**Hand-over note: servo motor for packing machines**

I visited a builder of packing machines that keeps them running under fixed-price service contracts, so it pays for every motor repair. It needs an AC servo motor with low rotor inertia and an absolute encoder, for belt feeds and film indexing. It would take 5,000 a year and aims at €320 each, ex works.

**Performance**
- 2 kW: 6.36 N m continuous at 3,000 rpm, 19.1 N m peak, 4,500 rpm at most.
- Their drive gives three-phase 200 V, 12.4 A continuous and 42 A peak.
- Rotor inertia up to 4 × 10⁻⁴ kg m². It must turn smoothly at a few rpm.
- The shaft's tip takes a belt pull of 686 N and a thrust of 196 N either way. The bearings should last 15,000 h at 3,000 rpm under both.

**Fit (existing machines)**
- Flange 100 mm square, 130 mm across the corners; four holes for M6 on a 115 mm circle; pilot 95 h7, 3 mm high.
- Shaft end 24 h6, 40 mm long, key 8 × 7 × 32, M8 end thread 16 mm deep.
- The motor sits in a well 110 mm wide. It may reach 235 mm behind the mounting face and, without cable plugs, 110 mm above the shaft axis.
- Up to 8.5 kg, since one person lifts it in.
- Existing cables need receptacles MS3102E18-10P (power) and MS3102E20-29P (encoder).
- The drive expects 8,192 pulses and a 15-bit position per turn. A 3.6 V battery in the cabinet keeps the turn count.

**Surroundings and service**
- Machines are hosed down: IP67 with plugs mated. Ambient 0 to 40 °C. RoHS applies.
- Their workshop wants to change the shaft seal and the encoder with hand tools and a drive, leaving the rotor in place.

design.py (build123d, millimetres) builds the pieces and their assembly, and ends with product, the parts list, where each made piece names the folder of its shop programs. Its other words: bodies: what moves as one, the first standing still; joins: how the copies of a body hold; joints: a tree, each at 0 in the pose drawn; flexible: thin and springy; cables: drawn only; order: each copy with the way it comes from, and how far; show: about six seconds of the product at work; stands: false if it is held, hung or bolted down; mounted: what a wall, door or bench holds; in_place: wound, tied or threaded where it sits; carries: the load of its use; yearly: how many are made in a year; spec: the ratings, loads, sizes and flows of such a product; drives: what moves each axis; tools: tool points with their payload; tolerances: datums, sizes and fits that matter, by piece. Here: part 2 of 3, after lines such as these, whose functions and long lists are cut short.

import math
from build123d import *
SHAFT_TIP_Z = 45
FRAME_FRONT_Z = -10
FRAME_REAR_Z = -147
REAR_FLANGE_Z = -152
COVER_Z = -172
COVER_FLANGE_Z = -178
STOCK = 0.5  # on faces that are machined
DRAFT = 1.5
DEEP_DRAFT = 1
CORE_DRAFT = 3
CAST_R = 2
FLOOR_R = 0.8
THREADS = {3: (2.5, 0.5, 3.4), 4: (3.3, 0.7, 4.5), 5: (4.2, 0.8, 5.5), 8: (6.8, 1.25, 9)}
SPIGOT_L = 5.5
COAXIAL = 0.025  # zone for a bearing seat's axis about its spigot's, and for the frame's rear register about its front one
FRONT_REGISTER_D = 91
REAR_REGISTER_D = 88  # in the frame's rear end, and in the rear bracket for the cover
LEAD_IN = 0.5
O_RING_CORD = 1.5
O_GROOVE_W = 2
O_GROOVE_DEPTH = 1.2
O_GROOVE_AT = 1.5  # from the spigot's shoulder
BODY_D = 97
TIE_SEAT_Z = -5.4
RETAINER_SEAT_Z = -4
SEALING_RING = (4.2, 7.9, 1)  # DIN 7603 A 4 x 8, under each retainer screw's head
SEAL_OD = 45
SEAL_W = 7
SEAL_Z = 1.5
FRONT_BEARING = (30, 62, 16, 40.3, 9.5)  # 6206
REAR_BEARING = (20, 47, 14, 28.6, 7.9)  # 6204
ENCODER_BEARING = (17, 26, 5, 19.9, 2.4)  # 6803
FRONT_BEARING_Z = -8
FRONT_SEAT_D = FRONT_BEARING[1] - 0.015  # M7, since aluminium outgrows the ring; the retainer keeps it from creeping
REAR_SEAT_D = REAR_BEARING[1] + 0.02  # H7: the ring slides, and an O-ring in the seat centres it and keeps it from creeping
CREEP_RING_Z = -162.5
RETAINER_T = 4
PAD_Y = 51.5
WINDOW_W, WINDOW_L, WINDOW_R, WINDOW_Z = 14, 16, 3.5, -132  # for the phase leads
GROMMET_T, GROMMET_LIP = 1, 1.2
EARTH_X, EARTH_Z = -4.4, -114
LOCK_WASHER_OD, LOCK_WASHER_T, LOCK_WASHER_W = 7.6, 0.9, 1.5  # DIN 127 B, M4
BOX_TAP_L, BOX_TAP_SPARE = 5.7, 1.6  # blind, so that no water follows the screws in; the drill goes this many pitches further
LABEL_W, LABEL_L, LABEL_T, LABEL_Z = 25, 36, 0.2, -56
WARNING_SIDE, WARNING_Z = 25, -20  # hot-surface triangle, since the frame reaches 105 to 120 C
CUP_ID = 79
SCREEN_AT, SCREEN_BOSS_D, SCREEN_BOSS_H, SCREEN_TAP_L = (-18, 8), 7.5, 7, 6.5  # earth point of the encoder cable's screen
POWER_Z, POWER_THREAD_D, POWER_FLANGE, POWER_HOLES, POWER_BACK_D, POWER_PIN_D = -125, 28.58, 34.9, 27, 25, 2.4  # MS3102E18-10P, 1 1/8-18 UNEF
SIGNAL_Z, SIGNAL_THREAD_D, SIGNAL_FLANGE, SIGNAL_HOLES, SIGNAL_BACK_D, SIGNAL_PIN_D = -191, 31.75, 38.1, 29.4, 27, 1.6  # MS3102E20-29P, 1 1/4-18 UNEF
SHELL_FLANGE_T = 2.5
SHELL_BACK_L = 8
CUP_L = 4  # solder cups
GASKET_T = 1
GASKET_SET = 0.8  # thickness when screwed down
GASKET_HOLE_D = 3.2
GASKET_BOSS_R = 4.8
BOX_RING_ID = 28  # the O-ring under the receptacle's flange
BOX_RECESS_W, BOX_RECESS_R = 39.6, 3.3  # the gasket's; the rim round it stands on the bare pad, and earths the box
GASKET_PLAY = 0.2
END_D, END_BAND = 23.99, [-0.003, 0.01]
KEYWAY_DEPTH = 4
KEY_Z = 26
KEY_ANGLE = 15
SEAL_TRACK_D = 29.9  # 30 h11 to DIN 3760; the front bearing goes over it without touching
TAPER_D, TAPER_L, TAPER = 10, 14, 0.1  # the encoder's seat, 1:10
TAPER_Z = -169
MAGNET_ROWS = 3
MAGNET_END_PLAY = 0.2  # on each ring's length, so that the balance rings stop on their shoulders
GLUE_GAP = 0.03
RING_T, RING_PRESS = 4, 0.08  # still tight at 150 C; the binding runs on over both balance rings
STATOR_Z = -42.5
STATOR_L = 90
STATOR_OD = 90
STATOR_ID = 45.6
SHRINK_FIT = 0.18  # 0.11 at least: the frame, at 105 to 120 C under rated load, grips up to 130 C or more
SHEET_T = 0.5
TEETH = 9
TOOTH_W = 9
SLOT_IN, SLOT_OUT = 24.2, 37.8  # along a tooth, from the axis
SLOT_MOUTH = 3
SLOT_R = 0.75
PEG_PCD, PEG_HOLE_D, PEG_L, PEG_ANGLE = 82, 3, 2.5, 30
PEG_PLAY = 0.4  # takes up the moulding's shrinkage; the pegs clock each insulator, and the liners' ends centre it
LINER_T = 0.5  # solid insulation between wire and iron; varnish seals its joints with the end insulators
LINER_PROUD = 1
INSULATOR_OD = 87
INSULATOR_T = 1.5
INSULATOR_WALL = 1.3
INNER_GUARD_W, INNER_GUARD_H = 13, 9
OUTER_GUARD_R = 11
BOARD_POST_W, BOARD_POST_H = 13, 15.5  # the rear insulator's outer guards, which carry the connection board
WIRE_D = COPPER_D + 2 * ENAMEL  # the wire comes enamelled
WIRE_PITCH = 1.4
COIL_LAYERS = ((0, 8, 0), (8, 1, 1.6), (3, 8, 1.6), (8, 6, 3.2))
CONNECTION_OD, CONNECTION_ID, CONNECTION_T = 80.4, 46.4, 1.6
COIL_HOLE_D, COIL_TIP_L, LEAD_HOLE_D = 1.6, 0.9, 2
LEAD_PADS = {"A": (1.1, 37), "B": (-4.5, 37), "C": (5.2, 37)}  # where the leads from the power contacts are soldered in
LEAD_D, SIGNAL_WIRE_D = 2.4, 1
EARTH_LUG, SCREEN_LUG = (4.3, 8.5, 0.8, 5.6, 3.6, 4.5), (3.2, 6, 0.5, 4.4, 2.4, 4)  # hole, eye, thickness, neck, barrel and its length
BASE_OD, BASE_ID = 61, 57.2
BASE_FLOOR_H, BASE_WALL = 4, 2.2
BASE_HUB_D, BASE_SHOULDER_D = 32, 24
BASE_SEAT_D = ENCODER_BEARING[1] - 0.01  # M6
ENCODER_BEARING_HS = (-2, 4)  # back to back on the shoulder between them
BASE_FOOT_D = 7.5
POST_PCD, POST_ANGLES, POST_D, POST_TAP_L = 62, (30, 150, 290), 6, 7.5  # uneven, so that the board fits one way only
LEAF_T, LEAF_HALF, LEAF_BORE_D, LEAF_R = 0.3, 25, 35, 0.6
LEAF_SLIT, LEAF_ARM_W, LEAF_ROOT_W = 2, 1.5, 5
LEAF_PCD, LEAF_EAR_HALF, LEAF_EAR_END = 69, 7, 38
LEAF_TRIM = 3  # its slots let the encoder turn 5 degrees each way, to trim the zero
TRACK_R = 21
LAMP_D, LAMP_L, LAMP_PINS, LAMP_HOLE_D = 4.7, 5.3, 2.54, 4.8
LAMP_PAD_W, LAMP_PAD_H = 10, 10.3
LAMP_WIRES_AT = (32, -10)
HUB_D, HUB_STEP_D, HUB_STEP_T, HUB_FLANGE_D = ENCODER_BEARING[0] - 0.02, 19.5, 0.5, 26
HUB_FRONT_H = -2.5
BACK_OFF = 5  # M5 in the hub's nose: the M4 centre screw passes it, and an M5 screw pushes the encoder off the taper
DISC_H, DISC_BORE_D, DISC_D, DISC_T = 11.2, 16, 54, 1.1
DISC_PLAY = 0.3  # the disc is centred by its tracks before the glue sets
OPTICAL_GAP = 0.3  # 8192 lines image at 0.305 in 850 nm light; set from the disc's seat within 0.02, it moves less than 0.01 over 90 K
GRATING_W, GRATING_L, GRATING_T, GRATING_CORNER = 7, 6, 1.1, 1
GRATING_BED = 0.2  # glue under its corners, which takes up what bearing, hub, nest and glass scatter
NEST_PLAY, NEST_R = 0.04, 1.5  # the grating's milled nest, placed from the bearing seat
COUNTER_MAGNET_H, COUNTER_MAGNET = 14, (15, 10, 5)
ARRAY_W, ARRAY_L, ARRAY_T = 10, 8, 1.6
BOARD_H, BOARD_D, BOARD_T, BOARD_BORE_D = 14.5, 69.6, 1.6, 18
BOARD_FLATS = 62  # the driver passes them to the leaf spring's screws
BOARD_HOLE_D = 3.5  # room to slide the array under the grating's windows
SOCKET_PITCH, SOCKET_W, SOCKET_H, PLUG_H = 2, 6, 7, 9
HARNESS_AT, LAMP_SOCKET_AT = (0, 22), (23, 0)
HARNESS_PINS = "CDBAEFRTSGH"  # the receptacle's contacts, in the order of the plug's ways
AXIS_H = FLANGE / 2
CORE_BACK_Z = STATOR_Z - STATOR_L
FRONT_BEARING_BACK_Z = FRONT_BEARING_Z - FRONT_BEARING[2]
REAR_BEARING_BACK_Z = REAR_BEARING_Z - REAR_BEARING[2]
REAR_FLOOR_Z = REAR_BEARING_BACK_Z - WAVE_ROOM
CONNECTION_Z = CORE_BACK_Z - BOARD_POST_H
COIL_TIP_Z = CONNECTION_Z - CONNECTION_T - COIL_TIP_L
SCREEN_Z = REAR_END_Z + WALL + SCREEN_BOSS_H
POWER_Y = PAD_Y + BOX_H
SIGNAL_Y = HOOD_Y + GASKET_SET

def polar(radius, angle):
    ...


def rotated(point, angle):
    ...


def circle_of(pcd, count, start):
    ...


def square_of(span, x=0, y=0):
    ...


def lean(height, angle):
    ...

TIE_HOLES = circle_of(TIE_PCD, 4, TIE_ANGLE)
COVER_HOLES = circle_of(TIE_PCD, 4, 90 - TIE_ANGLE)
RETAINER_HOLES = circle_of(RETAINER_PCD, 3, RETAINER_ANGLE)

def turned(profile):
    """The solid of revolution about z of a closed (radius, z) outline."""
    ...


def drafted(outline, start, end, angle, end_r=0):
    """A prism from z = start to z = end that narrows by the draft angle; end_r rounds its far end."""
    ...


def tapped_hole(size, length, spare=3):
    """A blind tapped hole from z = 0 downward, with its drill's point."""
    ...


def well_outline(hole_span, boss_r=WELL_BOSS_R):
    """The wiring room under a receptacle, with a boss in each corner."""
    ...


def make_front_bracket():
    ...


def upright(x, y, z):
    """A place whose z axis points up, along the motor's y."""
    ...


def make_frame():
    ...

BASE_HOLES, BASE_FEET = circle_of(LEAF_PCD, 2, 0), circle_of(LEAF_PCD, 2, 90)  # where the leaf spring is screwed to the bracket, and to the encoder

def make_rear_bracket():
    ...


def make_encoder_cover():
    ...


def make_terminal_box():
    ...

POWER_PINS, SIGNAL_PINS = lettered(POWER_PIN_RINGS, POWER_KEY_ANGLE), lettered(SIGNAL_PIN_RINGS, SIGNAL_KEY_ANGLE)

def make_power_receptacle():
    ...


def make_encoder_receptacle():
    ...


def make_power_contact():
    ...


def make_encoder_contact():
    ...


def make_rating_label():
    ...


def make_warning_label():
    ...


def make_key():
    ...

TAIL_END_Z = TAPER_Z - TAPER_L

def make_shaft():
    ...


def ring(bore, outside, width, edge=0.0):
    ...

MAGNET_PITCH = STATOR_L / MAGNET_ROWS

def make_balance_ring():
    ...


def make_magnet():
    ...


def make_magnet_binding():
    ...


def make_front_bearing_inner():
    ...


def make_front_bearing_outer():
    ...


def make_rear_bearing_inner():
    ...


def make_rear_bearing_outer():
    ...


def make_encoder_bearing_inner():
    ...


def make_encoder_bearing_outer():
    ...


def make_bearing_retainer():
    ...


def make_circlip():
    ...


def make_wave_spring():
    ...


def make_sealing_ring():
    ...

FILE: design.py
def make_oil_seal():
    """DIN 3760 type AS, with grease between its lips; the closed back lies on z = 0, and the sprung lip faces the oil or water outside."""
    r, room = SEAL_TRACK_D / 2, (SEAL_OD - SEAL_TRACK_D) / 2
    case = [(0.93, 0), (1, 0.1), (1, 0.9), (0.93, 1), (0.76, 1), (0.72, 0.95), (0.72, 0.28)]
    lip = [(0.3, 0.28), (0.25, 0.42), (0.3, 0.56), (0.3, 0.76), (0.36, 0.8), (0.36, 0.88), (0.3, 0.95), (0.23, 0.95), (0, 0.72), (0.19, 0.31)]
    dust_lip = [(0.15, 0.22), (0, 0.1), (0.04, 0.04), (0.22, 0.1), (0.3, 0)]
    with BuildPart() as seal:
        with BuildSketch(Plane.XZ):
            with BuildLine():
                Polyline(*[(r + a * room, b * SEAL_W) for a, b in case], *[(r + a * SEAL_W, b * SEAL_W) for a, b in lip + dust_lip], close=True)
            make_face()
            with Locations((r + 0.34 * SEAL_W, 0.66 * SEAL_W)):
                Circle(0.07 * SEAL_W)  # garter spring
        revolve(axis=Axis.Z)
    return seal.part


def o_ring(outside):
    with BuildPart() as part:
        Torus((outside - O_RING_CORD) / 2, O_RING_CORD / 2)
    return part.part


def make_front_o_ring():
    return o_ring(FRONT_REGISTER_D)


def make_rear_o_ring():
    return o_ring(REAR_REGISTER_D)


def make_bearing_o_ring():
    return o_ring(REAR_BEARING[1] + 2 * O_RING_CORD)


def make_power_o_ring():
    return o_ring(BOX_RING_ID + 2 * O_RING_CORD)


TOOTH_PITCH = 360 / TEETH
SLOT_ANGLES = [90 + k * TOOTH_PITCH for k in range(TEETH)]
TOOTH_ANGLES = [angle - TOOTH_PITCH / 2 for angle in SLOT_ANGLES]
PEG_HOLES = circle_of(PEG_PCD, 3, PEG_ANGLE)
SHEETS = round(STATOR_L / SHEET_T)


def slot_wall(inset, lip):
    """The corners of a slot that lies along +x, from one tooth's shoe to the other's; inset is measured into the slot."""
    side, near, far = TOOTH_W / 2 + inset, SLOT_IN + inset, SLOT_OUT - inset
    half = [rotated(p, -TOOTH_PITCH / 2) for p in ((near, TOOTH_W / 2 + lip), (near, side), (far, side), (far, lean(far, TOOTH_PITCH / 2)))]
    return half + [(x, -y) for x, y in half[-2::-1]]


SHOE_LIP = lean(SLOT_IN, TOOTH_PITCH / 2) - SLOT_MOUTH / 2 / polar(1, TOOTH_PITCH / 2)[0] - TOOTH_W / 2
SLOT_MOUTH_X = STATOR_ID / 2 - 2


def stator_slots():
    wall = slot_wall(0, SHOE_LIP)
    with BuildSketch() as slot:
        with BuildLine():
            FilletPolyline(*wall, radius=SLOT_R)
            Polyline(wall[-1], (SLOT_MOUTH_X, SLOT_MOUTH / 2), (SLOT_MOUTH_X, -SLOT_MOUTH / 2), wall[0])
        make_face()
    with BuildSketch() as slots:
        with PolarLocations(0, TEETH, SLOT_ANGLES[0]):
            add(slot.sketch)
    return slots.sketch


def make_lamination():
    with BuildPart() as sheet:
        with BuildSketch():
            Circle((STATOR_OD + SHRINK_FIT) / 2)
            Circle(STATOR_ID / 2, mode=Mode.SUBTRACT)
            add(stator_slots(), mode=Mode.SUBTRACT)
            with Locations(*PEG_HOLES):
                Circle(PEG_HOLE_D / 2, mode=Mode.SUBTRACT)
        extrude(amount=SHEET_T)
    return sheet.part


LINER_L = STATOR_L + 2 * LINER_PROUD


def make_slot_liner():
    outer, inner = slot_wall(0, SHOE_LIP), slot_wall(LINER_T, SHOE_LIP)
    with BuildPart() as liner:
        with BuildSketch():
            with BuildLine():
                FilletPolyline(*outer, radius=SLOT_R)
                FilletPolyline(*inner, radius=SLOT_R - LINER_T)
                Line(outer[0], inner[0])
                Line(outer[-1], inner[-1])
            make_face()
        extrude(amount=LINER_L, dir=(0, 0, 1))
    return liner.part


def outer_guard(width, top):
    with BuildSketch() as foot:
        with Locations((SLOT_OUT, 0)):
            Rectangle(INSULATOR_WALL + 0.3, width, align=(Align.MIN, Align.CENTER))
    return drafted(foot.sketch, INSULATOR_T, top, DEEP_DRAFT)


def end_insulator(guard):
    """It lies on the core's end at z = 0: a half-round cap on each tooth, between two guards."""
    inner_x, cap_r = SLOT_IN - INSULATOR_WALL, TOOTH_W / 2
    with BuildPart() as tooth:
        with BuildSketch(Plane.YZ.offset(SLOT_IN - INSULATOR_WALL / 2)):
            with Locations((0, INSULATOR_T)):
                Circle(cap_r)
                Rectangle(TOOTH_W, TOOTH_W, align=(Align.CENTER, Align.MAX), mode=Mode.SUBTRACT)
        extrude(amount=SLOT_OUT - SLOT_IN + INSULATOR_WALL)
        with BuildSketch(mode=Mode.PRIVATE) as inner_guard:
            with Locations((inner_x, 0)):
                Rectangle(INSULATOR_WALL, INNER_GUARD_W, align=(Align.MIN, Align.CENTER))
        add(drafted(inner_guard.sketch, INSULATOR_T, INSULATOR_T + INNER_GUARD_H, DEEP_DRAFT))
    with BuildPart() as hollow:
        with BuildSketch(mode=Mode.PRIVATE) as mouth:
            with Locations(((SLOT_IN + SLOT_OUT) / 2, 0)):
                Rectangle(SLOT_OUT - SLOT_IN - 0.6, TOOTH_W)
        add(drafted(mouth.sketch, 0, TOOTH_W, 2 * DEEP_DRAFT))
        with BuildSketch(Plane.YZ.offset(SLOT_IN)):
            with BuildLine():
                r = cap_r - INSULATOR_WALL
                ThreePointArc((-r, INSULATOR_T + 0.2), (0, INSULATOR_T + r), (r, INSULATOR_T + 0.2))
                Polyline((r, INSULATOR_T + 0.2), (r + 0.1, 0), (-r - 0.1, 0), (-r, INSULATOR_T + 0.2))
            make_face()
        extrude(amount=SLOT_OUT - SLOT_IN, dir=(1, 0, 0), mode=Mode.INTERSECT)
    with BuildPart() as insulator:
        with BuildSketch():
            Circle(INSULATOR_OD / 2)
            RegularPolygon(inner_x, TEETH, major_radius=False, rotation=SLOT_ANGLES[0], mode=Mode.SUBTRACT)
            add(stator_slots(), mode=Mode.SUBTRACT)
        extrude(amount=INSULATOR_T)
        with PolarLocations(0, TEETH, TOOTH_ANGLES[0]):
            add(tooth.part)
            add(guard)
            add(hollow.part, mode=Mode.SUBTRACT)
        root_r = (PEG_HOLE_D - PEG_PLAY) / 2
        tip_r = root_r - lean(PEG_L - LEAD_IN, DRAFT)
        with Locations(*PEG_HOLES):
            add(turned([(0, 0), (root_r, 0), (tip_r, LEAD_IN - PEG_L), (tip_r - LEAD_IN, -PEG_L), (0, -PEG_L)]))
    return insulator.part


def make_end_insulator():
    with BuildPart() as guard:
        add(outer_guard(3 * OUTER_GUARD_R, INSULATOR_T + OUTER_GUARD_R))
        with Locations((SLOT_OUT, 0, INSULATOR_T - 0.5)):
            Cylinder(OUTER_GUARD_R, 4 * INSULATOR_WALL, rotation=(0, 90, 0), mode=Mode.INTERSECT)
    return end_insulator(guard.part)


def make_terminal_insulator():
    return end_insulator(outer_guard(BOARD_POST_W, BOARD_POST_H))


COIL_Z = STATOR_Z - STATOR_L / 2


def coil_runs():
    """The wire's straight runs in winding order, for a tooth along +x: their place in the slot, and z of start and end from the core's middle."""
    first_x, first_y, half = SLOT_IN + LINER_T + WIRE_PITCH / 2, TOOTH_W / 2 + LINER_T + WIRE_D / 2, LINER_L / 2
    turns = []
    for layer, (first, last, climb) in enumerate(COIL_LAYERS):
        step = 1 if last > first else -1
        turns += [(k, first_y + layer * WIRE_PITCH, climb) for k in range(first, last + step, step)]
    # a rear bend that skips places climbs over both its neighbours
    bends = [-half - (a[2] + b[2]) * (1 if abs(a[0] - b[0]) > 1 else 0.5) for a, b in zip(turns, turns[1:])]
    rear = [COIL_TIP_Z - COIL_Z, *bends, COIL_TIP_Z - COIL_Z]
    runs = []
    for (k, y, _), start, end in zip(turns, rear, rear[1:]):
        x = first_x + k * WIRE_PITCH
        runs += [((x, y), start, half), ((x, -y), half, end)]
    return runs


def make_coil():
    """Both ends stand out at the rear; z = 0 is the middle of the core."""
    runs = coil_runs()
    with BuildPart() as coil:
        with BuildLine() as wire:
            for k, (here, start, end) in enumerate(runs):
                Line((*here, start), (*here, end))
                if k < len(runs) - 1:
                    TangentArc((*here, end), (*runs[k + 1][0], end), tangent=(0, 0, end - start))
        with BuildSketch(Plane.XY.offset(runs[0][1])):
            with Locations(runs[0][0]):
                Circle(WIRE_D / 2)
        sweep(path=wire.wire())
    return coil.part


COIL_STARTS, COIL_FINISHES = ([rotated(coil_runs()[k][0], angle) for angle in TOOTH_ANGLES] for k in (0, -1))


def make_connection_board():
    """It lies on the rear insulator's posts, holds all coil ends and the three leads, and joins them in star."""
    with BuildPart() as board:
        add(ring(CONNECTION_ID, CONNECTION_OD, CONNECTION_T))
        with Locations(*COIL_STARTS, *COIL_FINISHES):
            Hole(COIL_HOLE_D / 2)
        with Locations(*LEAD_PADS.values()):
            Hole(LEAD_HOLE_D / 2)
    return board.part


BOX_GASKET_W = BOX_RECESS_W - 2 * GASKET_PLAY


def make_box_gasket():
    with BuildPart() as gasket:
        with BuildSketch():
            RectangleRounded(BOX_GASKET_W, BOX_GASKET_W, BOX_RECESS_R)
            add(well_outline(POWER_HOLES, GASKET_BOSS_R), mode=Mode.SUBTRACT)
            with Locations(*square_of(POWER_HOLES)):
                Circle(GASKET_HOLE_D / 2, mode=Mode.SUBTRACT)
        extrude(amount=GASKET_T)
    return gasket.part


def make_encoder_gasket():
    with BuildPart() as gasket:
        with BuildSketch():
            RectangleRounded(SIGNAL_FLANGE, SIGNAL_FLANGE, (SIGNAL_FLANGE - SIGNAL_HOLES) / 3)
            Circle(SIGNAL_BACK_D / 2 + 0.3, mode=Mode.SUBTRACT)
            with Locations(*square_of(SIGNAL_HOLES)):
                Circle(GASKET_HOLE_D / 2, mode=Mode.SUBTRACT)
        extrude(amount=GASKET_T)
    return gasket.part


def make_lead_grommet():
    """It lines the frame's window, hangs on the pad at z = 0 by two lips, and steps over the core's end"""
    wide, long, depth = WINDOW_W - 2 * GLUE_GAP, WINDOW_L - 2 * GLUE_GAP, PAD_Y - REAR_REGISTER_D / 2 + 0.3
    with BuildPart() as grommet:
        with BuildSketch():
            RectangleRounded(wide + 2 * GROMMET_LIP, long, WINDOW_R)
        extrude(amount=GROMMET_T)
        with BuildSketch():
            RectangleRounded(wide, long, WINDOW_R)
        extrude(amount=-depth)
        with BuildSketch(Plane.XY.offset(-depth)):
            RectangleRounded(wide - 2 * GROMMET_T, long - 2 * GROMMET_T, WINDOW_R - GROMMET_T)
        extrude(amount=depth + GROMMET_T, mode=Mode.SUBTRACT)
        with Locations((0, WINDOW_Z - CORE_BACK_Z + LEAD_IN, STATOR_OD / 2 + 0.3 - PAD_Y)):
            Box(WINDOW_W, WINDOW_L, depth, align=(Align.CENTER, Align.MAX, Align.MAX), mode=Mode.SUBTRACT)
    return grommet.part


def make_lock_washer():
    with BuildPart() as washer:
        add(ring(LOCK_WASHER_OD - 2 * LOCK_WASHER_W, LOCK_WASHER_OD, LOCK_WASHER_T))
        with Locations(Location((LOCK_WASHER_OD / 2, 0, LOCK_WASHER_T / 2), (30, 0, 0))):  # the slanting split
            Box(LOCK_WASHER_OD / 2, 0.28, 4 * LOCK_WASHER_T, mode=Mode.SUBTRACT)
    return washer.part


def lug_barrel(neck, barrel_d):
    """Where a ring terminal's barrel begins, and the way it points."""
    return Plane((neck, 0, 0.4 * barrel_d), z_dir=(1, 0, 1))


def ring_terminal(hole_d, eye_d, thickness, neck, barrel_d, barrel_l):
    with BuildPart() as lug:
        with BuildSketch():
            Circle(eye_d / 2)
            Rectangle(neck + 1, 0.8 * barrel_d, align=(Align.MIN, Align.CENTER))
            Circle(hole_d / 2, mode=Mode.SUBTRACT)
        extrude(amount=thickness)
        with BuildSketch(lug_barrel(neck, barrel_d)):
            Circle(barrel_d / 2)
        extrude(amount=barrel_l)
    return lug.part


def make_earth_lug():
    return ring_terminal(*EARTH_LUG)


def make_screen_lug():
    return ring_terminal(*SCREEN_LUG)


POSTS = [polar(POST_PCD / 2, angle) for angle in POST_ANGLES]
BASE_TOP_H = BASE_FLOOR_H + BASE_WALL
BOARD_TOP_H = BOARD_H + BOARD_T
GRATING_H = DISC_H - OPTICAL_GAP - GRATING_T
NEST_H = GRATING_H - GRATING_BED
NOSE_H, FRONT_SHOULDER_H, REAR_SHOULDER_H, BASE_HUB_H = (h + k * ENCODER_BEARING[2] for h in ENCODER_BEARING_HS for k in (0, 1))
BASE_BORE = [  # from the nose through both bearing seats
    (BASE_SEAT_D / 2 + LEAD_IN, NOSE_H), (BASE_SEAT_D / 2, NOSE_H + LEAD_IN), (BASE_SEAT_D / 2, FRONT_SHOULDER_H), (BASE_SHOULDER_D / 2, FRONT_SHOULDER_H),
    (BASE_SHOULDER_D / 2, REAR_SHOULDER_H), (BASE_SEAT_D / 2, REAR_SHOULDER_H), (BASE_SEAT_D / 2, BASE_HUB_H - LEAD_IN), (BASE_SEAT_D / 2 + LEAD_IN, BASE_HUB_H)]


def encoder_base_casting():
    """A cup round the disc, with a bearing hub, three posts in its wall, a pad for lamp and grating, and two feet."""
    top_h, hub_r = BOARD_H + STOCK, BASE_HUB_D / 2
    with BuildPart() as casting:
        with BuildSketch(mode=Mode.PRIVATE) as cup:
            Circle(BASE_OD / 2)
            with Locations(*POSTS):
                Circle(POST_D / 2 + STOCK)
            fillet(cup.vertices(), CAST_R - STOCK)
        add(drafted(cup.sketch, BASE_FLOOR_H, top_h, DRAFT))
        with BuildSketch(mode=Mode.PRIVATE) as lugs:
            SlotCenterToCenter(LEAF_PCD, BASE_FOOT_D, rotation=90)
        add(drafted(lugs.sketch, BASE_FLOOR_H, BASE_TOP_H, CORE_DRAFT))
        with BuildSketch(mode=Mode.PRIVATE) as room:
            Circle(BASE_ID / 2)
            with Locations(*POSTS):
                Circle(POST_D / 2, mode=Mode.SUBTRACT)
            fillet(room.vertices(), CAST_R)
        add(drafted(room.sketch, top_h, BASE_TOP_H, CORE_DRAFT), mode=Mode.SUBTRACT)
        with BuildSketch(mode=Mode.PRIVATE) as pad:
            with Locations((hub_r - 2 * STOCK, 0)):
                RectangleRounded(BASE_ID / 2 - hub_r + 3 * STOCK, LAMP_PAD_W, FLOOR_R, align=(Align.MIN, Align.CENTER))
        add(drafted(pad.sketch, BASE_TOP_H, LAMP_PAD_H, CORE_DRAFT))
        add(turned([(0, NOSE_H), (hub_r - lean(BASE_FLOOR_H - NOSE_H, CORE_DRAFT), NOSE_H), (hub_r, BASE_FLOOR_H), (hub_r, BASE_TOP_H),
                    (hub_r - lean(BASE_HUB_H - BASE_TOP_H, CORE_DRAFT), BASE_HUB_H), (0, BASE_HUB_H)]))
        with Locations(*BASE_FEET):
            add(turned([(0, LEAF_T - STOCK), (BASE_FOOT_D / 2 - STOCK, LEAF_T - STOCK), (BASE_FOOT_D / 2 - STOCK / 2, BASE_FLOOR_H), (0, BASE_FLOOR_H)]))
        mouth_r, floor_r, waist_r = BASE_SEAT_D / 2 - STOCK / 2, BASE_SEAT_D / 2 - STOCK, BASE_SHOULDER_D / 2 - STOCK / 2
        add(turned([(0, NOSE_H), (mouth_r, NOSE_H), (floor_r, FRONT_SHOULDER_H - STOCK), (waist_r, FRONT_SHOULDER_H - STOCK), (waist_r - STOCK / 2, REAR_SHOULDER_H + STOCK),
                    (floor_r, REAR_SHOULDER_H + STOCK), (mouth_r, BASE_HUB_H), (0, BASE_HUB_H)]), mode=Mode.SUBTRACT)
        with Locations((TRACK_R, 0)):
            lamp_r = (LAMP_HOLE_D - STOCK) / 2
            add(turned([(0, BASE_FLOOR_H), (lamp_r, BASE_FLOOR_H), (lamp_r - lean(LAMP_PAD_H - BASE_FLOOR_H, CORE_DRAFT), LAMP_PAD_H), (0, LAMP_PAD_H)]), mode=Mode.SUBTRACT)
    return casting.part


def make_encoder_base():
    with BuildPart() as base:
        add(encoder_base_casting())
        # turned: both bearing seats and the feet
        add(turned([(0, NOSE_H), *BASE_BORE, (0, BASE_HUB_H)]), mode=Mode.SUBTRACT)
        with Locations(*[(x, y, LEAF_T) for x, y in BASE_FEET]):
            Cylinder(BASE_FOOT_D / 2, 2 * STOCK, align=(Align.CENTER, Align.CENTER, Align.MAX), mode=Mode.SUBTRACT)
        # milled: the board's seat, the grating's nest and the holes
        split(bisect_by=Plane.XY.offset(BOARD_H), keep=Keep.BOTTOM)
        with BuildSketch(Plane.XY.offset(NEST_H)):
            with Locations((TRACK_R, 0)):
                RectangleRounded(GRATING_W + NEST_PLAY, GRATING_L + NEST_PLAY, NEST_R)
        extrude(amount=GRATING_T, mode=Mode.SUBTRACT)
        with Locations((TRACK_R, 0)):
            Hole(LAMP_HOLE_D / 2)
        with Locations(*BASE_FEET):
            Hole(3 / 2)  # M3
        with Locations(*[(x, y, BOARD_H) for x, y in POSTS]):
            add(tapped_hole(3, POST_TAP_L, BOX_TAP_SPARE), mode=Mode.SUBTRACT)
    return base.part


def leaf_outline():
    """A stiff square frame with a slender arm along each side, which ends in an ear."""
    inner = LEAF_HALF + LEAF_SLIT
    outer, root_y, corner_y = inner + LEAF_ARM_W, LEAF_ROOT_W - LEAF_EAR_HALF, LEAF_HALF - LEAF_ROOT_W
    side = [(LEAF_HALF, corner_y), (inner, corner_y), (inner, -LEAF_EAR_HALF), (LEAF_EAR_END, -LEAF_EAR_HALF), (LEAF_EAR_END, LEAF_EAR_HALF),
            (outer + LEAF_SLIT, LEAF_EAR_HALF), (outer + LEAF_SLIT, root_y), (outer, root_y), (outer, LEAF_HALF)]
    return [rotated(point, 90 * k) for k in range(4) for point in side]


def make_leaf_spring():
    """Two arms lead to the bracket and two to the encoder: it gives along and across the shaft, and is stiff about it."""
    with BuildPart() as leaf:
        with BuildSketch() as flat:
            Polygon(*leaf_outline(), align=None)
            fillet(flat.vertices(), LEAF_R)
            Circle(LEAF_BORE_D / 2, mode=Mode.SUBTRACT)
            with Locations(*BASE_FEET):
                Circle(THREADS[3][2] / 2, mode=Mode.SUBTRACT)
            with Locations(*BASE_HOLES):
                SlotCenterToCenter(2 * LEAF_TRIM, THREADS[3][2], rotation=90, mode=Mode.SUBTRACT)
        extrude(amount=LEAF_T)
    return leaf.part


LAMP_LEG_L = 2.2


def make_lamp():
    """A TO-46 can with a collimating lens; z = 0 is the top of its flange."""
    with BuildPart() as lamp:
        add(turned([(0, -0.5), (LAMP_D / 2 + 0.5, -0.5), (LAMP_D / 2 + 0.5, 0), (LAMP_D / 2, 0), (LAMP_D / 2, LAMP_L), (0, LAMP_L)]))
        fillet(lamp.edges().sort_by(Axis.Z)[-1], 1.5)
        with GridLocations(0, LAMP_PINS, 1, 2):
            Cylinder(0.25, LAMP_LEG_L, align=(Align.CENTER, Align.CENTER, Align.MAX))
    return lamp.part


def taper_r(height):
    return TAPER_D / 2 - (height - (COVER_Z - TAPER_Z)) * TAPER / 2


HUB_BORE_H = COVER_Z - TAIL_END_Z + 1  # 1 mm clear of the shaft's end, so that the screw draws the taper tight
HUB_END_H = COUNTER_MAGNET_H + COUNTER_MAGNET[2] + 0.4
HUB_NOSE_R, DISC_SEAT_R = COUNTER_MAGNET[1] / 2 - GLUE_GAP, (DISC_BORE_D - DISC_PLAY) / 2
HUB_NOSE_SIDE = [(HUB_NOSE_R - 0.3, HUB_END_H), (HUB_NOSE_R, HUB_END_H - 0.3), (HUB_NOSE_R, COUNTER_MAGNET_H), (DISC_SEAT_R - 0.3, COUNTER_MAGNET_H),
                 (DISC_SEAT_R, COUNTER_MAGNET_H - 0.3), (DISC_SEAT_R, DISC_H), (HUB_FLANGE_D / 2, DISC_H)]
HUB_TAPER_SIDE = [(HUB_D / 2 - LEAD_IN, HUB_FRONT_H), (HUB_D / 2, HUB_FRONT_H + LEAD_IN), (HUB_D / 2, BASE_HUB_H), (HUB_STEP_D / 2, BASE_HUB_H),
                  (HUB_STEP_D / 2, BASE_HUB_H + HUB_STEP_T), (HUB_FLANGE_D / 2, BASE_HUB_H + HUB_STEP_T)]
HUB_BORE = [(taper_r(HUB_FRONT_H) + 0.3, HUB_FRONT_H), (taper_r(HUB_FRONT_H + 0.3), HUB_FRONT_H + 0.3), (taper_r(HUB_BORE_H), HUB_BORE_H)]


def make_encoder_hub():
    with BuildPart() as hub:
        add(turned([(0, HUB_END_H), *HUB_NOSE_SIDE, *HUB_TAPER_SIDE[::-1], *HUB_BORE, (0, HUB_BORE_H)]))
        Hole(BACK_OFF / 2)
    return hub.part


def make_code_disc():
    return ring(DISC_BORE_D, DISC_D, DISC_T)


def make_counter_magnet():
    outside, bore, thickness = COUNTER_MAGNET
    return ring(bore, outside, thickness, 0.2)


def make_photodiode_array():
    with BuildPart() as array:
        Box(ARRAY_W, ARRAY_L, ARRAY_T, align=(Align.CENTER, Align.CENTER, Align.MIN))
    return array.part


def make_grating():
    with BuildPart() as grating:
        Box(GRATING_W, GRATING_L, GRATING_T, align=(Align.CENTER, Align.CENTER, Align.MIN))
        chamfer(grating.edges().filter_by(Axis.Z), GRATING_CORNER)
    return grating.part


def make_encoder_board():
    with BuildPart() as board:
        with BuildSketch():
            Circle(BOARD_D / 2)
            Rectangle(BOARD_FLATS, 2 * BOARD_D, mode=Mode.INTERSECT)
            Circle(BOARD_BORE_D / 2, mode=Mode.SUBTRACT)
            with Locations(*POSTS):
                Circle(BOARD_HOLE_D / 2, mode=Mode.SUBTRACT)
        extrude(amount=BOARD_T)
    return board.part


def plug_outline(ways, play):
    with BuildSketch() as outline:
        Rectangle((ways + 1) * SOCKET_PITCH + 2 * play, SOCKET_W - 1.6 + 2 * play)
        Rectangle(SOCKET_PITCH + 2 * play, SOCKET_W / 2, align=(Align.CENTER, Align.MAX))  # the key
    return outline.sketch


def socket(ways):
    with BuildPart() as part:
        Box((ways + 2) * SOCKET_PITCH, SOCKET_W, SOCKET_H, align=(Align.CENTER, Align.CENTER, Align.MIN))
        extrude(Plane.XY.offset(SOCKET_PITCH) * plug_outline(ways, 0.05), amount=SOCKET_H, mode=Mode.SUBTRACT)
    return part.part


def plug(ways):
    with BuildPart() as part:
        extrude(Plane.XY.offset(SOCKET_PITCH) * plug_outline(ways, 0), amount=PLUG_H - SOCKET_PITCH)
    return part.part


def make_harness_socket():
    return socket(len(HARNESS_PINS))


def make_harness_plug():
    return plug(len(HARNESS_PINS))


def make_lamp_socket():
    return socket(2)


def make_lamp_plug():
    return plug(2)


CAP_HEADS = {4: (7, 3), 5: (8.5, 4)}  # ISO 4762: head and key
PAN_HEADS = {3: (5.6, 2.4), 4: (8, 3.1)}  # ISO 7045: head and its height


def cap_screw(size, length):
    head_d, key = CAP_HEADS[size]
    with BuildPart() as screw:
        add(turned([(0, -length), (0.38 * size, -length), (size / 2, 0.12 * size - length), (size / 2, 0), (head_d / 2, 0), (head_d / 2, 0.9 * size), (head_d / 2 - 0.1 * size, size), (0, size)]))
        with BuildSketch(Plane.XY.offset(size)):
            RegularPolygon(key / 2, 6, major_radius=False)
        extrude(amount=-0.55 * size, mode=Mode.SUBTRACT)
    return screw.part


def pan_screw(size, length):
    head_d, head_h = PAN_HEADS[size]
    with BuildPart() as screw:
        add(turned([(0, -length), (0.38 * size, -length), (size / 2, 0.12 * size - length), (size / 2, 0), (head_d / 2, 0), (head_d / 2, head_h), (0, head_h)]))
        fillet(screw.edges().sort_by(Axis.Z)[-1], 0.55 * head_h)
        with BuildSketch(Plane.XY.offset(head_h)):
            Rectangle(size, size / 4)
            Rectangle(size / 4, size)
        extrude(amount=-0.6 * head_h, mode=Mode.SUBTRACT)
    return screw.part


def make_bracket_screw():
    return cap_screw(5, 16)


def make_retainer_screw():
    return cap_screw(4, 25)


def make_cover_screw():
    return cap_screw(4, 16)


def make_hub_screw():
    return cap_screw(4, 16)


def make_box_screw():
    return pan_screw(3, 30)


def make_receptacle_screw():
    return pan_screw(3, 10)


def make_base_screw():
    return pan_screw(3, 6)


def make_screen_screw():
    return pan_screw(3, 6)


def make_earth_screw():
    return pan_screw(4, 6)


def make_board_screw():
    return pan_screw(3, 8)


# Places: the motor lies on its side with the shaft toward -y
MOTOR = Location((0, 0, AXIS_H), (90, 0, 0))
ROTOR = MOTOR * Rot(0, 0, KEY_ANGLE)
FLIP = Rot(0, 180, 0)
ENCODER = MOTOR * Pos(0, 0, COVER_Z) * FLIP
POWER = MOTOR * upright(0, POWER_Y, POWER_Z)
SIGNAL = MOTOR * upright(0, SIGNAL_Y, SIGNAL_Z)
EARTH = MOTOR * upright(EARTH_X, PAD_Y, EARTH_Z)
EARTH_REACH = Vector(POWER_PINS["D"]) + Vector(-EARTH_X, EARTH_Z - POWER_Z)
LUG = EARTH * Rot(0, 0, math.degrees(math.atan2(EARTH_REACH.Y, EARTH_REACH.X)))
SCREEN = MOTOR * Pos(*SCREEN_AT, SCREEN_Z) * Rot(0, 0, 90)
HARNESS = ENCODER * Pos(*HARNESS_AT, BOARD_TOP_H)
LAMP_SOCKET = ENCODER * Pos(*LAMP_SOCKET_AT, BOARD_TOP_H) * Rot(0, 0, 90)
UNDER_FLANGE = Pos(0, 0, -(GASKET_T + GASKET_SET) / 2)
O_RING_AT = O_GROOVE_AT + O_GROOVE_W / 2


def at(place, *point):
    return (place * Pos(*point)).position


def wire(d, colour, corners):
    """A wire along straight runs between the corners, with bends of a little over three diameters."""
    stations = [(corners[0], (corners[1] - corners[0]).normalized())]
    for before, corner, after in zip(corners, corners[1:], corners[2:]):
        into, out = (corner - before).normalized(), (after - corner).normalized()
        reach = lean(3.1 * d, into.get_angle(out) / 2)
        stations += [(corner - into * reach, into), (corner + out * reach, out)]
    stations.append((corners[-1], (corners[-1] - corners[-2]).normalized()))
    return cable(d, colour, [now for last, now in zip([None, *stations], stations) if not last or (now[0] - last[0]).length > 0.3 * d])


def cable(d, colour, stations):
    return {"d": d, "finish": f"{colour} plastic", "through": [["stator", [round(v, 2) for v in point], [round(v, 3) for v in way]] for point, way in stations]}


def cup(place, spot):
    return at(place, *spot, -SHELL_BACK_L - CUP_L)


def phase_lead(pin, lane, colour):
    """From its solder cup, at 45 degrees through the grommet and between two coils, into the connection board."""
    (pad_x, pad_y), x, slope = LEAD_PADS[pin], lane * (LEAD_D + 0.2), STATOR_OD / 2 - CORE_BACK_Z + 2.8
    pin_x, pin_z = POWER_PINS[pin][0], POWER_Z - POWER_PINS[pin][1]
    return wire(LEAD_D, colour, [cup(POWER, POWER_PINS[pin]), at(MOTOR, pin_x, slope + pin_z, pin_z), *[at(MOTOR, x, y, y - slope) for y in (PAD_Y - (4 if lane else 1), pad_y + 0.4)],
                                 at(MOTOR, pad_x, pad_y, CONNECTION_Z)])

def lug_mouth(sizes, beyond=0):
    neck, barrel_d, barrel_l = sizes[3:]
    barrel = lug_barrel(neck, barrel_d)
    return barrel.origin + barrel.z_dir * (barrel_l + beyond)


def earth_lead():
    mouth = lug_mouth(EARTH_LUG)
    return wire(LEAD_D, "green", [at(LUG, *mouth), at(LUG, EARTH_REACH.length, 0, mouth.Z + EARTH_REACH.length - mouth.X), cup(POWER, POWER_PINS["D"])])


def screen_lead():
    return wire(SIGNAL_WIRE_D, "green", [at(SCREEN, *lug_mouth(SCREEN_LUG)), at(SCREEN, *lug_mouth(SCREEN_LUG, 4)),
                                         at(SIGNAL, *SIGNAL_PINS["J"], CUP_ID / 2 - SIGNAL_Y), cup(SIGNAL, SIGNAL_PINS["J"])])


def harness_wire(way, pin, colour):
    """It makes a loop behind the board, so that the cover can be drawn back to reach the plug."""
    x, low, high = (way - (len(HARNESS_PINS) - 1) / 2) * SOCKET_PITCH, PLUG_H + 3.3, PLUG_H + 9.8
    return wire(SIGNAL_WIRE_D, colour, [*[at(HARNESS, x, y, h) for y, h in ((0, PLUG_H), (0, low), (-12, low), (-12, high), (4, high))], at(HARNESS, 0.8 * x, 14, low),
                                        at(SIGNAL, *SIGNAL_PINS[pin], -SHELL_BACK_L - CUP_L - 5), cup(SIGNAL, SIGNAL_PINS[pin])])


def lamp_wire(side, colour):
    leg_h, top_h, y, (past_x, past_y) = BASE_FLOOR_H - LAMP_LEG_L + 0.2, BOARD_TOP_H + PLUG_H, side * SOCKET_PITCH / 2, LAMP_WIRES_AT
    return wire(SIGNAL_WIRE_D, colour, [at(ENCODER, *point) for point in (
        (TRACK_R, side * LAMP_PINS / 2, leg_h), (past_x, past_y + y, leg_h), (past_x, past_y + y, top_h + 4), (LAMP_SOCKET_AT[0], y, top_h + 4), (LAMP_SOCKET_AT[0], y, top_h))])


PHASES = (("A", 0, "red"), ("B", -1, "white"), ("C", 1, "blue"))  # contact, lane in the grommet and colour of U, V and W
SIGNAL_COLOURS = dict(A="blue", B="light blue", C="yellow", D="white", E="green", F="light green", G="black", H="red", R="grey", S="brown", T="orange")

if __name__ == "__main__":
    bracket_screw, base_screw, lamination, rear_o_ring = make_bracket_screw(), make_base_screw(), make_lamination(), make_rear_o_ring()
    liner, coil, magnet, balance_ring = make_slot_liner(), make_coil(), make_magnet(), make_balance_ring()
    power_contact, encoder_contact = make_power_contact(), make_encoder_contact()
    assembly = Compound(children=[
        MOTOR * make_frame(),  # Frame-1
        MOTOR * make_front_bracket(),  # Front bracket-1
        MOTOR * make_rear_bracket(),  # Rear bracket-1
        MOTOR * make_encoder_cover(),  # Encoder cover-1
        MOTOR * upright(0, PAD_Y, POWER_Z) * make_terminal_box(),  # Terminal box-1
        *[MOTOR * Pos(0, 0, CORE_BACK_Z + k * SHEET_T) * lamination for k in range(SHEETS)],  # Lamination
        *[MOTOR * Pos(0, 0, CORE_BACK_Z - LINER_PROUD) * Rot(0, 0, angle) * liner for angle in SLOT_ANGLES],  # Slot liner
        MOTOR * Pos(0, 0, STATOR_Z) * make_end_insulator(),  # End insulator-1
        MOTOR * Pos(0, 0, CORE_BACK_Z) * FLIP * make_terminal_insulator(),  # Terminal insulator-1
        *[MOTOR * Pos(0, 0, COIL_Z) * Rot(0, 0, angle) * coil for angle in TOOTH_ANGLES],  # Coil
        MOTOR * Pos(0, 0, CONNECTION_Z - CONNECTION_T) * make_connection_board(),  # Connection board-1
        ROTOR * make_shaft(),  # Shaft-1
        ROTOR * upright(0, END_D / 2 - KEYWAY_DEPTH, KEY_Z) * Rot(0, 0, 90) * make_key(),  # Key-1
        *[ROTOR * Pos(0, 0, CORE_BACK_Z + row * MAGNET_PITCH + MAGNET_END_PLAY / 2) * magnet for row in range(MAGNET_ROWS)],  # Magnet
        ROTOR * Pos(0, 0, CORE_BACK_Z - RING_T) * make_magnet_binding(),  # Magnet binding-1
        ROTOR * Pos(0, 0, STATOR_Z) * balance_ring,  # Balance ring-1
        ROTOR * Pos(0, 0, CORE_BACK_Z - RING_T) * balance_ring,  # Balance ring-2
        MOTOR * Pos(0, 0, FRONT_BEARING_BACK_Z) * make_front_bearing_inner(),  # Front bearing inner ring-1
        MOTOR * Pos(0, 0, FRONT_BEARING_BACK_Z) * make_front_bearing_outer(),  # Front bearing outer ring-1
        MOTOR * Pos(0, 0, REAR_BEARING_BACK_Z) * make_rear_bearing_inner(),  # Rear bearing inner ring-1
        MOTOR * Pos(0, 0, REAR_BEARING_BACK_Z) * make_rear_bearing_outer(),  # Rear bearing outer ring-1
        MOTOR * Pos(0, 0, FRONT_BEARING_BACK_Z - RETAINER_T) * make_bearing_retainer(),  # Bearing retainer-1
        ROTOR * Pos(0, 0, FRONT_BEARING_Z) * make_circlip(),  # Circlip-1
        MOTOR * Pos(0, 0, REAR_FLOOR_Z) * make_wave_spring(),  # Wave spring-1
        MOTOR * Pos(0, 0, CREEP_RING_Z) * make_bearing_o_ring(),  # Bearing O-ring-1
        MOTOR * Pos(0, 0, SEAL_Z - SEAL_W) * make_oil_seal(),  # Oil seal-1
        MOTOR * Pos(0, 0, FRAME_FRONT_Z - O_RING_AT) * make_front_o_ring(),  # Front O-ring-1
        MOTOR * Pos(0, 0, FRAME_REAR_Z + O_RING_AT) * rear_o_ring,  # Rear O-ring-1
        MOTOR * Pos(0, 0, COVER_Z + O_RING_AT) * rear_o_ring,  # Rear O-ring-2
        *[MOTOR * Pos(x, y, TIE_SEAT_Z) * bracket_screw for x, y in TIE_HOLES],  # Bracket screw
        *[MOTOR * Pos(x, y, REAR_FLANGE_Z) * FLIP * bracket_screw for x, y in TIE_HOLES],  # Bracket screw
        *[MOTOR * Pos(x, y, RETAINER_SEAT_Z) * make_sealing_ring() for x, y in RETAINER_HOLES],  # Sealing ring
        *[MOTOR * Pos(x, y, RETAINER_SEAT_Z + SEALING_RING[2]) * make_retainer_screw() for x, y in RETAINER_HOLES],  # Retainer screw
        *[MOTOR * Pos(x, y, COVER_FLANGE_Z) * FLIP * make_cover_screw() for x, y in COVER_HOLES],  # Cover screw
        MOTOR * upright(0, PAD_Y, WINDOW_Z) * make_lead_grommet(),  # Lead grommet-1
        MOTOR * upright(0, PAD_Y + GASKET_SET, POWER_Z) * UNDER_FLANGE * make_box_gasket(),  # Box gasket-1
        POWER * Pos(0, 0, -O_GROOVE_DEPTH / 2) * make_power_o_ring(),  # Power O-ring-1
        POWER * make_power_receptacle(),  # Power receptacle-1
        *[POWER * Pos(*spot) * power_contact for spot in POWER_PINS.values()],  # Power contact
        *[POWER * Pos(x, y, SHELL_FLANGE_T) * make_box_screw() for x, y in square_of(POWER_HOLES)],  # Box screw
        LUG * make_earth_lug(),  # Earth lug-1
        EARTH * Pos(0, 0, EARTH_LUG[2]) * make_lock_washer(),  # Lock washer-1
        EARTH * Pos(0, 0, EARTH_LUG[2] + LOCK_WASHER_T) * make_earth_screw(),  # Earth screw-1
        SIGNAL * UNDER_FLANGE * make_encoder_gasket(),  # Encoder gasket-1
        SIGNAL * make_encoder_receptacle(),  # Encoder receptacle-1
        *[SIGNAL * Pos(*spot) * encoder_contact for spot in SIGNAL_PINS.values()],  # Encoder contact
        *[SIGNAL * Pos(x, y, SHELL_FLANGE_T) * make_receptacle_screw() for x, y in square_of(SIGNAL_HOLES)],  # Receptacle screw
        SCREEN * make_screen_lug(),  # Screen lug-1
        SCREEN * Pos(0, 0, SCREEN_LUG[2]) * make_screen_screw(),  # Screen screw-1
        ENCODER * make_encoder_base(),  # Encoder base-1
        *[ENCODER * Pos(0, 0, h) * make_encoder_bearing_inner() for h in ENCODER_BEARING_HS],  # Encoder bearing inner ring
        *[ENCODER * Pos(0, 0, h) * make_encoder_bearing_outer() for h in ENCODER_BEARING_HS],  # Encoder bearing outer ring
        ENCODER * make_leaf_spring(),  # Leaf spring-1
        *[ENCODER * Pos(x, y, 0) * FLIP * base_screw for x, y in BASE_FEET],  # Base screw
        *[ENCODER * Pos(x, y, LEAF_T) * base_screw for x, y in BASE_HOLES],  # Base screw
        ENCODER * Pos(TRACK_R, 0, BASE_FLOOR_H) * make_lamp(),  # Infrared LED-1
        ENCODER * make_encoder_hub(),  # Encoder hub-1
        ENCODER * Pos(0, 0, DISC_H) * make_code_disc(),  # Code disc-1
        ENCODER * Pos(0, 0, COUNTER_MAGNET_H) * make_counter_magnet(),  # Counter magnet-1
        ENCODER * Pos(0, 0, HUB_END_H) * make_hub_screw(),  # Hub screw-1
        ENCODER * Pos(0, 0, BOARD_H) * make_encoder_board(),  # Encoder board-1
        ENCODER * Pos(TRACK_R, 0, BOARD_H - ARRAY_T) * make_photodiode_array(),  # Photodiode array-1
        ENCODER * Pos(TRACK_R, 0, GRATING_H) * make_grating(),  # Grating-1
        *[ENCODER * Pos(x, y, BOARD_TOP_H) * make_board_screw() for x, y in POSTS],  # Board screw
        HARNESS * make_harness_socket(),  # Harness socket-1
        HARNESS * make_harness_plug(),  # Harness plug-1
        LAMP_SOCKET * make_lamp_socket(),  # LED socket-1
        LAMP_SOCKET * make_lamp_plug(),  # LED plug-1
        MOTOR * upright(0, PAD_Y, LABEL_Z) * make_rating_label(),  # Rating label-1
        MOTOR * upright(0, PAD_Y, WARNING_Z) * make_warning_label(),  # Warning label-1
    ])


def copies(name, count, first=1):
    return [f"{name}-{k}" for k in range(first, first + count)]


def put(names, way, travel):
    return {"put": names if isinstance(names, list) else [names], "from": way, "travel": travel}


def in_line(face_z, lands, band, bores, *others):
    """A piece that seats on a face and is centred by its lands, with bores that are coaxial to them."""
    return {"general": "ISO 2768-mK", "datums": [[0, BODY_D / 2, face_z], lands[0]],
            "features": [*[{"at": land, "size": band} for land in lands], *[{"at": bore, "size": "JS7", "position": COAXIAL} for bore in bores], *others]}


FRONT, REAR, ABOVE = [0, -1, 0], [0, 1, 0], [0, 0, 1]
LAMINATIONS, LINERS, COILS, MAGNETS = copies("Lamination", SHEETS), copies("Slot liner", TEETH), copies("Coil", TEETH), copies("Magnet", MAGNET_ROWS)
INNER_RINGS, OUTER_RINGS = copies("Encoder bearing inner ring", 2), copies("Encoder bearing outer ring", 2)
LANDS_AT = (O_GROOVE_AT / 2, SPIGOT_L - 2 * LEAD_IN)  # a spigot's lands, on either side of its O-ring groove
FRONT_LANDS = [[0, FRONT_REGISTER_D / 2, FRAME_FRONT_Z - z] for z in LANDS_AT]
REAR_LANDS = [[0, REAR_REGISTER_D / 2, FRAME_REAR_Z + z] for z in LANDS_AT]
FRONT_SEAT_LANDS = [[0, FRONT_SEAT_D / 2, FRONT_BEARING_Z - FRONT_BEARING[2] / 2]]
REAR_SEAT_LANDS = [[0, REAR_SEAT_D / 2, CREEP_RING_Z + side * O_GROOVE_W] for side in (1, -1)]
BLACK = "#151517 paint"
# Plated parts are ordered to RoHS, with trivalent passivation only
OLIVE = "#55593a paint"  # the receptacles' shells: zinc-nickel plate with an olive-dyed trivalent passivation
YELLOW_ZINC = "brass"  # steel screws: 5 um of zinc to ISO 4042 with a yellow-dyed trivalent passivation
POWER_UNIT = "receptacle MS3102E18-10P, sealed, IP67 when mated, 4 pins, 23 A 500 V"
SIGNAL_UNIT = "receptacle MS3102E20-29P, sealed, IP67 when mated, 17 pins, 13 A 500 V"
FRONT_BEARING_UNIT = "ball bearing 6206-2RS C3, 30 x 62 x 16, 20.3 kN, FKM seals, polyurea grease for 150 C"
REAR_BEARING_UNIT = "ball bearing 6204-2RS C3, 20 x 47 x 14, 12.8 kN, FKM seals, polyurea grease for 150 C"

product = {
    "name": "AC servo motor, 2 kW, 100 mm flange, absolute encoder",
    "yearly": 5000,
    "pieces": {
        "Frame": {"folder": "frame", "material": "aluminium 6063-T6", "finish": BLACK},
        "Front bracket": {"folder": "front_bracket", "material": "aluminium A380", "finish": "aluminium"},
        "Rear bracket": {"folder": "rear_bracket", "material": "aluminium A380", "finish": BLACK},
        "Encoder cover": {"folder": "encoder_cover", "material": "aluminium A380", "finish": BLACK},
        "Terminal box": {"folder": "terminal_box", "material": "aluminium A380", "finish": BLACK},
        "Lamination": {"folder": "lamination", "material": "electrical steel M400-50A", "finish": "steel"},
        "Slot liner": {"folder": "slot_liner", "material": "PPSU", "finish": "white plastic"},
        "End insulator": {"folder": "end_insulator", "material": "PPS-GF40", "finish": "#c9b98f plastic"},
        "Terminal insulator": {"folder": "terminal_insulator", "material": "PPS-GF40", "finish": "#c9b98f plastic"},
        "Connection board": {"folder": "connection_board", "material": "FR4", "finish": "green plastic"},
        "Coil": {"folder": "coil", "material": "copper", "finish": "copper", "flexible": True},
        "Shaft": {"folder": "shaft", "material": "steel C45", "finish": "bright steel"},
        "Balance ring": {"folder": "balance_ring", "material": "aluminium 6061-T6", "finish": "aluminium"},
        "Bearing retainer": {"folder": "bearing_retainer", "material": "structural steel S355", "finish": "zinc steel"},
        "Box gasket": {"folder": "box_gasket", "material": "silicone", "finish": "black rubber"},  # 40 Shore A
        "Lead grommet": {"folder": "lead_grommet", "material": "silicone", "finish": "black rubber"},
        "Encoder base": {"folder": "encoder_base", "material": "aluminium A380", "finish": "aluminium"},
        "Leaf spring": {"folder": "leaf_spring", "material": "stainless spring steel 301", "finish": "stainless steel", "flexible": True},
        "Encoder hub": {"folder": "encoder_hub", "material": "free-cutting steel 11SMnPb30", "finish": "blackened steel"},
        "Encoder board": {"folder": "encoder_board", "material": "FR4", "finish": "green plastic"},
        "Magnet": {"bought": "ring magnet 44.2 x 37.3 x 29.8, radially oriented, unmagnetised, neodymium N42SH, 150 C", "material": "neodymium magnet", "finish": "nickel", "grams": 98.5},
        "Magnet binding": {"bought": "glass-fibre banding tape, 0.2 thick, epoxy impregnated, class F", "material": "glass fibre", "finish": "#d8c690 plastic", "grams": 4.5},
        "Key": {"bought": "parallel key DIN6885 A 8 x 7 x 32, steel C45", "material": "steel C45", "finish": "bright steel", "grams": 13.3},
        "Front bearing inner ring": {"bought": FRONT_BEARING_UNIT, "material": "bearing steel 100Cr6", "finish": "bright steel", "grams": 60},
        "Front bearing outer ring": {"bought": FRONT_BEARING_UNIT, "material": "bearing steel 100Cr6", "finish": "bright steel", "grams": 140},
        "Rear bearing inner ring": {"bought": REAR_BEARING_UNIT, "material": "bearing steel 100Cr6", "finish": "bright steel", "grams": 32},
        "Rear bearing outer ring": {"bought": REAR_BEARING_UNIT, "material": "bearing steel 100Cr6", "finish": "bright steel", "grams": 74},
        "Encoder bearing inner ring": {"bought": "BEARING 6803", "grams": 2.6},  # shielded, class P5, with grease for 150 C
        "Encoder bearing outer ring": {"bought": "BEARING 6803", "grams": 4.9},
        "Circlip": {"bought": "shaft circlip DIN 471 30 x 1.5, groove 28.6 x 1.6", "material": "spring steel", "finish": "blackened spring steel", "grams": 3.2, "flexible": True},
        "Wave spring": {"bought": "nested wave spring for bearing 6204, 46.6 x 39.2, two turns of 0.45, 230 N at 2.5", "material": "spring steel", "finish": "bright steel", "grams": 3.5, "flexible": True},
        "Sealing ring": {"bought": "flat sealing ring DIN 7603 A 4 x 8 x 1, aluminium, for M4", "material": "aluminium", "finish": "aluminium", "grams": 0.1},
        "Oil seal": {"bought": "rotary shaft seal 30 x 45 x 7, type AS, FKM", "material": "rubber FKM", "finish": "black rubber", "grams": 14},
        "Front O-ring": {"bought": "ORING 88x1.5", "material": "rubber FKM"},
        "Rear O-ring": {"bought": "ORING 85x1.5", "material": "rubber FKM"},
        "Bearing O-ring": {"bought": "ORING 47x1.5", "material": "rubber FKM"},
        "Power O-ring": {"bought": "ORING 28x1.5", "material": "rubber FKM"},
        "Power receptacle": {"bought": POWER_UNIT, "material": "aluminium", "finish": OLIVE, "grams": 26},
        "Power contact": {"bought": POWER_UNIT, "material": "brass", "finish": "silver", "grams": 1.3},
        "Encoder receptacle": {"bought": SIGNAL_UNIT, "material": "aluminium", "finish": OLIVE, "grams": 30},
        "Encoder contact": {"bought": SIGNAL_UNIT, "material": "brass", "finish": "silver", "grams": 0.6},
        "Encoder gasket": {"bought": "flange gasket for MIL-DTL-5015 shell 20, 1 mm", "material": "rubber CR", "finish": "black rubber", "grams": 1.1},
        "Earth lug": {"bought": "crimp ring terminal 2.5 mm2, M4, angled 45 degrees", "material": "copper, tinned", "finish": "tin", "grams": 0.7},
        "Screen lug": {"bought": "crimp ring terminal 0.5 mm2, M3, angled 45 degrees", "material": "copper, tinned", "finish": "tin", "grams": 0.3},
        "Infrared LED": {"bought": "infrared LED 850 nm with collimating lens, TO-46 with isolated case, 20 mA, 125 C", "material": "steel", "finish": "gold", "grams": 0.4},
        "Code disc": {"bought": "glass code disc 54 x 16 x 1.1, 8192 lines and absolute tracks", "material": "glass", "finish": "clear", "grams": 5.7},
        "Grating": {"bought": "glass reticle 7 x 6 x 1.1 for the code disc", "material": "glass", "finish": "clear", "grams": 0.1},
        "Photodiode array": {"bought": "encoder photodiode array chip with shift register, 5 V, 125 C", "material": "epoxy", "finish": "black plastic", "grams": 0.3},
        "Counter magnet": {"bought": "ring magnet 15 x 10 x 5, magnetised across, neodymium N35SH, 150 C", "material": "neodymium magnet", "finish": "nickel", "grams": 3.7},
        "Harness socket": {"bought": "wire-to-board header, 2 mm pitch, surface mount, 11 ways, 3 A, 125 C", "material": "PPS-GF40", "finish": "white plastic", "grams": 0.9},
        "Harness plug": {"bought": "keyed crimp plug, 2 mm pitch, 11 ways, 3 A, 125 C", "material": "PBT-GF30", "finish": "white plastic", "grams": 0.9},
        "LED socket": {"bought": "wire-to-board header, 2 mm pitch, surface mount, 2 ways, 3 A, 125 C", "material": "PPS-GF40", "finish": "white plastic", "grams": 0.3},
        "LED plug": {"bought": "keyed crimp plug, 2 mm pitch, 2 ways, 3 A, 125 C", "material": "PBT-GF30", "finish": "white plastic", "grams": 0.2},
        "Rating label": {"bought": "self-adhesive polyester label 36 x 25", "material": "PET", "finish": "#d6d6d0 plastic", "grams": 0.2},
        "Warning label": {"bought": "self-adhesive polyester warning triangle, hot surface, ISO 7010 W017, side 25, 150 C", "material": "PET", "finish": "yellow plastic", "grams": 0.1},
        # Screws get thread locker, all but the two earth screws: M5 5 N m, M4 2 N m, M3 0.6 N m; the hub's screw 1.2 N m
        "Bracket screw": {"bought": "ISO4762 M5x16", "finish": "blackened steel"},
        "Retainer screw": {"bought": "ISO4762 M4x25", "finish": "blackened steel"},
        "Cover screw": {"bought": "ISO4762 M4x16", "finish": "blackened steel"},
        "Hub screw": {"bought": "ISO4762 M4x16", "finish": "stainless steel"},
        "Box screw": {"bought": "ISO7045 M3x30", "material": "steel", "finish": YELLOW_ZINC},
        "Receptacle screw": {"bought": "ISO7045 M3x10", "material": "steel", "finish": YELLOW_ZINC},
        "Base screw": {"bought": "ISO7045 M3x6", "material": "steel", "finish": YELLOW_ZINC},
        "Screen screw": {"bought": "ISO7045 M3x6", "material": "steel", "finish": YELLOW_ZINC},
        "Earth screw": {"bought": "ISO7045 M4x6", "material": "steel", "finish": YELLOW_ZINC},
        "Board screw": {"bought": "ISO7045 M3x8", "material": "steel", "finish": YELLOW_ZINC},
        "Lock washer": {"bought": "spring lock washer M4, DIN 127 B, 4.1 x 7.6 x 0.9", "material": "zinc steel", "finish": "zinc steel", "grams": 0.19},
    },
    "bodies": {
        "stator": ["Frame-1"],
        "rotor": ["Shaft-1", "Key-1", *MAGNETS, "Magnet binding-1", "Balance ring-1", "Balance ring-2", "Front bearing inner ring-1", "Rear bearing inner ring-1", "Circlip-1",
                  "Encoder hub-1", *INNER_RINGS, "Code disc-1", "Counter magnet-1", "Hub screw-1"],
    },
    "joins": [
        *[[below, above, "glue"] for below, above in zip(LAMINATIONS, LAMINATIONS[1:])],  # bonding varnish
        *[[sheet, "Frame-1", "press"] for sheet in LAMINATIONS],
        ["Lead grommet-1", "Frame-1", "glue"],
        *[[name, LINERS[k - side], "glue"] for k, name in enumerate(COILS) for side in (0, 1)],  # the wound core is dipped in varnish
        *[[name, insulator_name, "glue"] for name in COILS for insulator_name in ("End insulator-1", "Terminal insulator-1")],
        *[[name, "Connection board-1", "solder"] for name in COILS],
        *[[name, "Shaft-1", "glue"] for name in MAGNETS],  # heat-curing silicone, set at 150 C in the binding's bake, so that the warm shaft never stretches the rings
        *[["Magnet binding-1", name, "glue"] for name in (*MAGNETS, *copies("Balance ring", 2))],
        *[[name, "Shaft-1", "press"] for name in ("Balance ring-1", "Balance ring-2", "Front bearing inner ring-1", "Rear bearing inner ring-1")],
        ["Key-1", "Shaft-1", "press"],  # its P9 keyway grips it by the flanks only
        *[[name, "Front bracket-1", "press"] for name in ("Front bearing outer ring-1", "Oil seal-1")],
        *[[name, "Encoder base-1", "press"] for name in OUTER_RINGS],  # by the outer ring only, wetted with retaining compound
        *[[name, "Encoder hub-1", "glue"] for name in INNER_RINGS],  # retaining compound, cured under a preload of 30 N
        ["Code disc-1", "Encoder hub-1", "glue"],
        ["Counter magnet-1", "Encoder hub-1", "glue"],
        ["Infrared LED-1", "Encoder base-1", "glue"],
        ["Grating-1", "Encoder base-1", "glue"],  # light-curing epoxy for 125 C
        *[[name, "Encoder board-1", "solder"] for name in ("Photodiode array-1", "Harness socket-1", "LED socket-1")],
        *[[f"{name} plug-1", f"{name} socket-1", "press"] for name in ("Harness", "LED")],  # a friction lock, undone by hand
        ["Rating label-1", "Frame-1", "glue"],
        ["Warning label-1", "Frame-1", "glue"],
    ],
    "joints": [{"name": "shaft", "type": "hinge", "on": "stator", "moves": "rotor", "at": [0, 0, AXIS_H], "axis": FRONT}],
    "drives": [{"joint": "shaft", "by": [LAMINATIONS[SHEETS // 2], MAGNETS[1]], "rated": 6.36, "peak": 19.1, "speed": 27000, "brake": False}],
    "tools": [{"on": "Shaft-1", "at": [0, -SHAFT_TIP_Z, AXIS_H], "payload_kg": 70}],
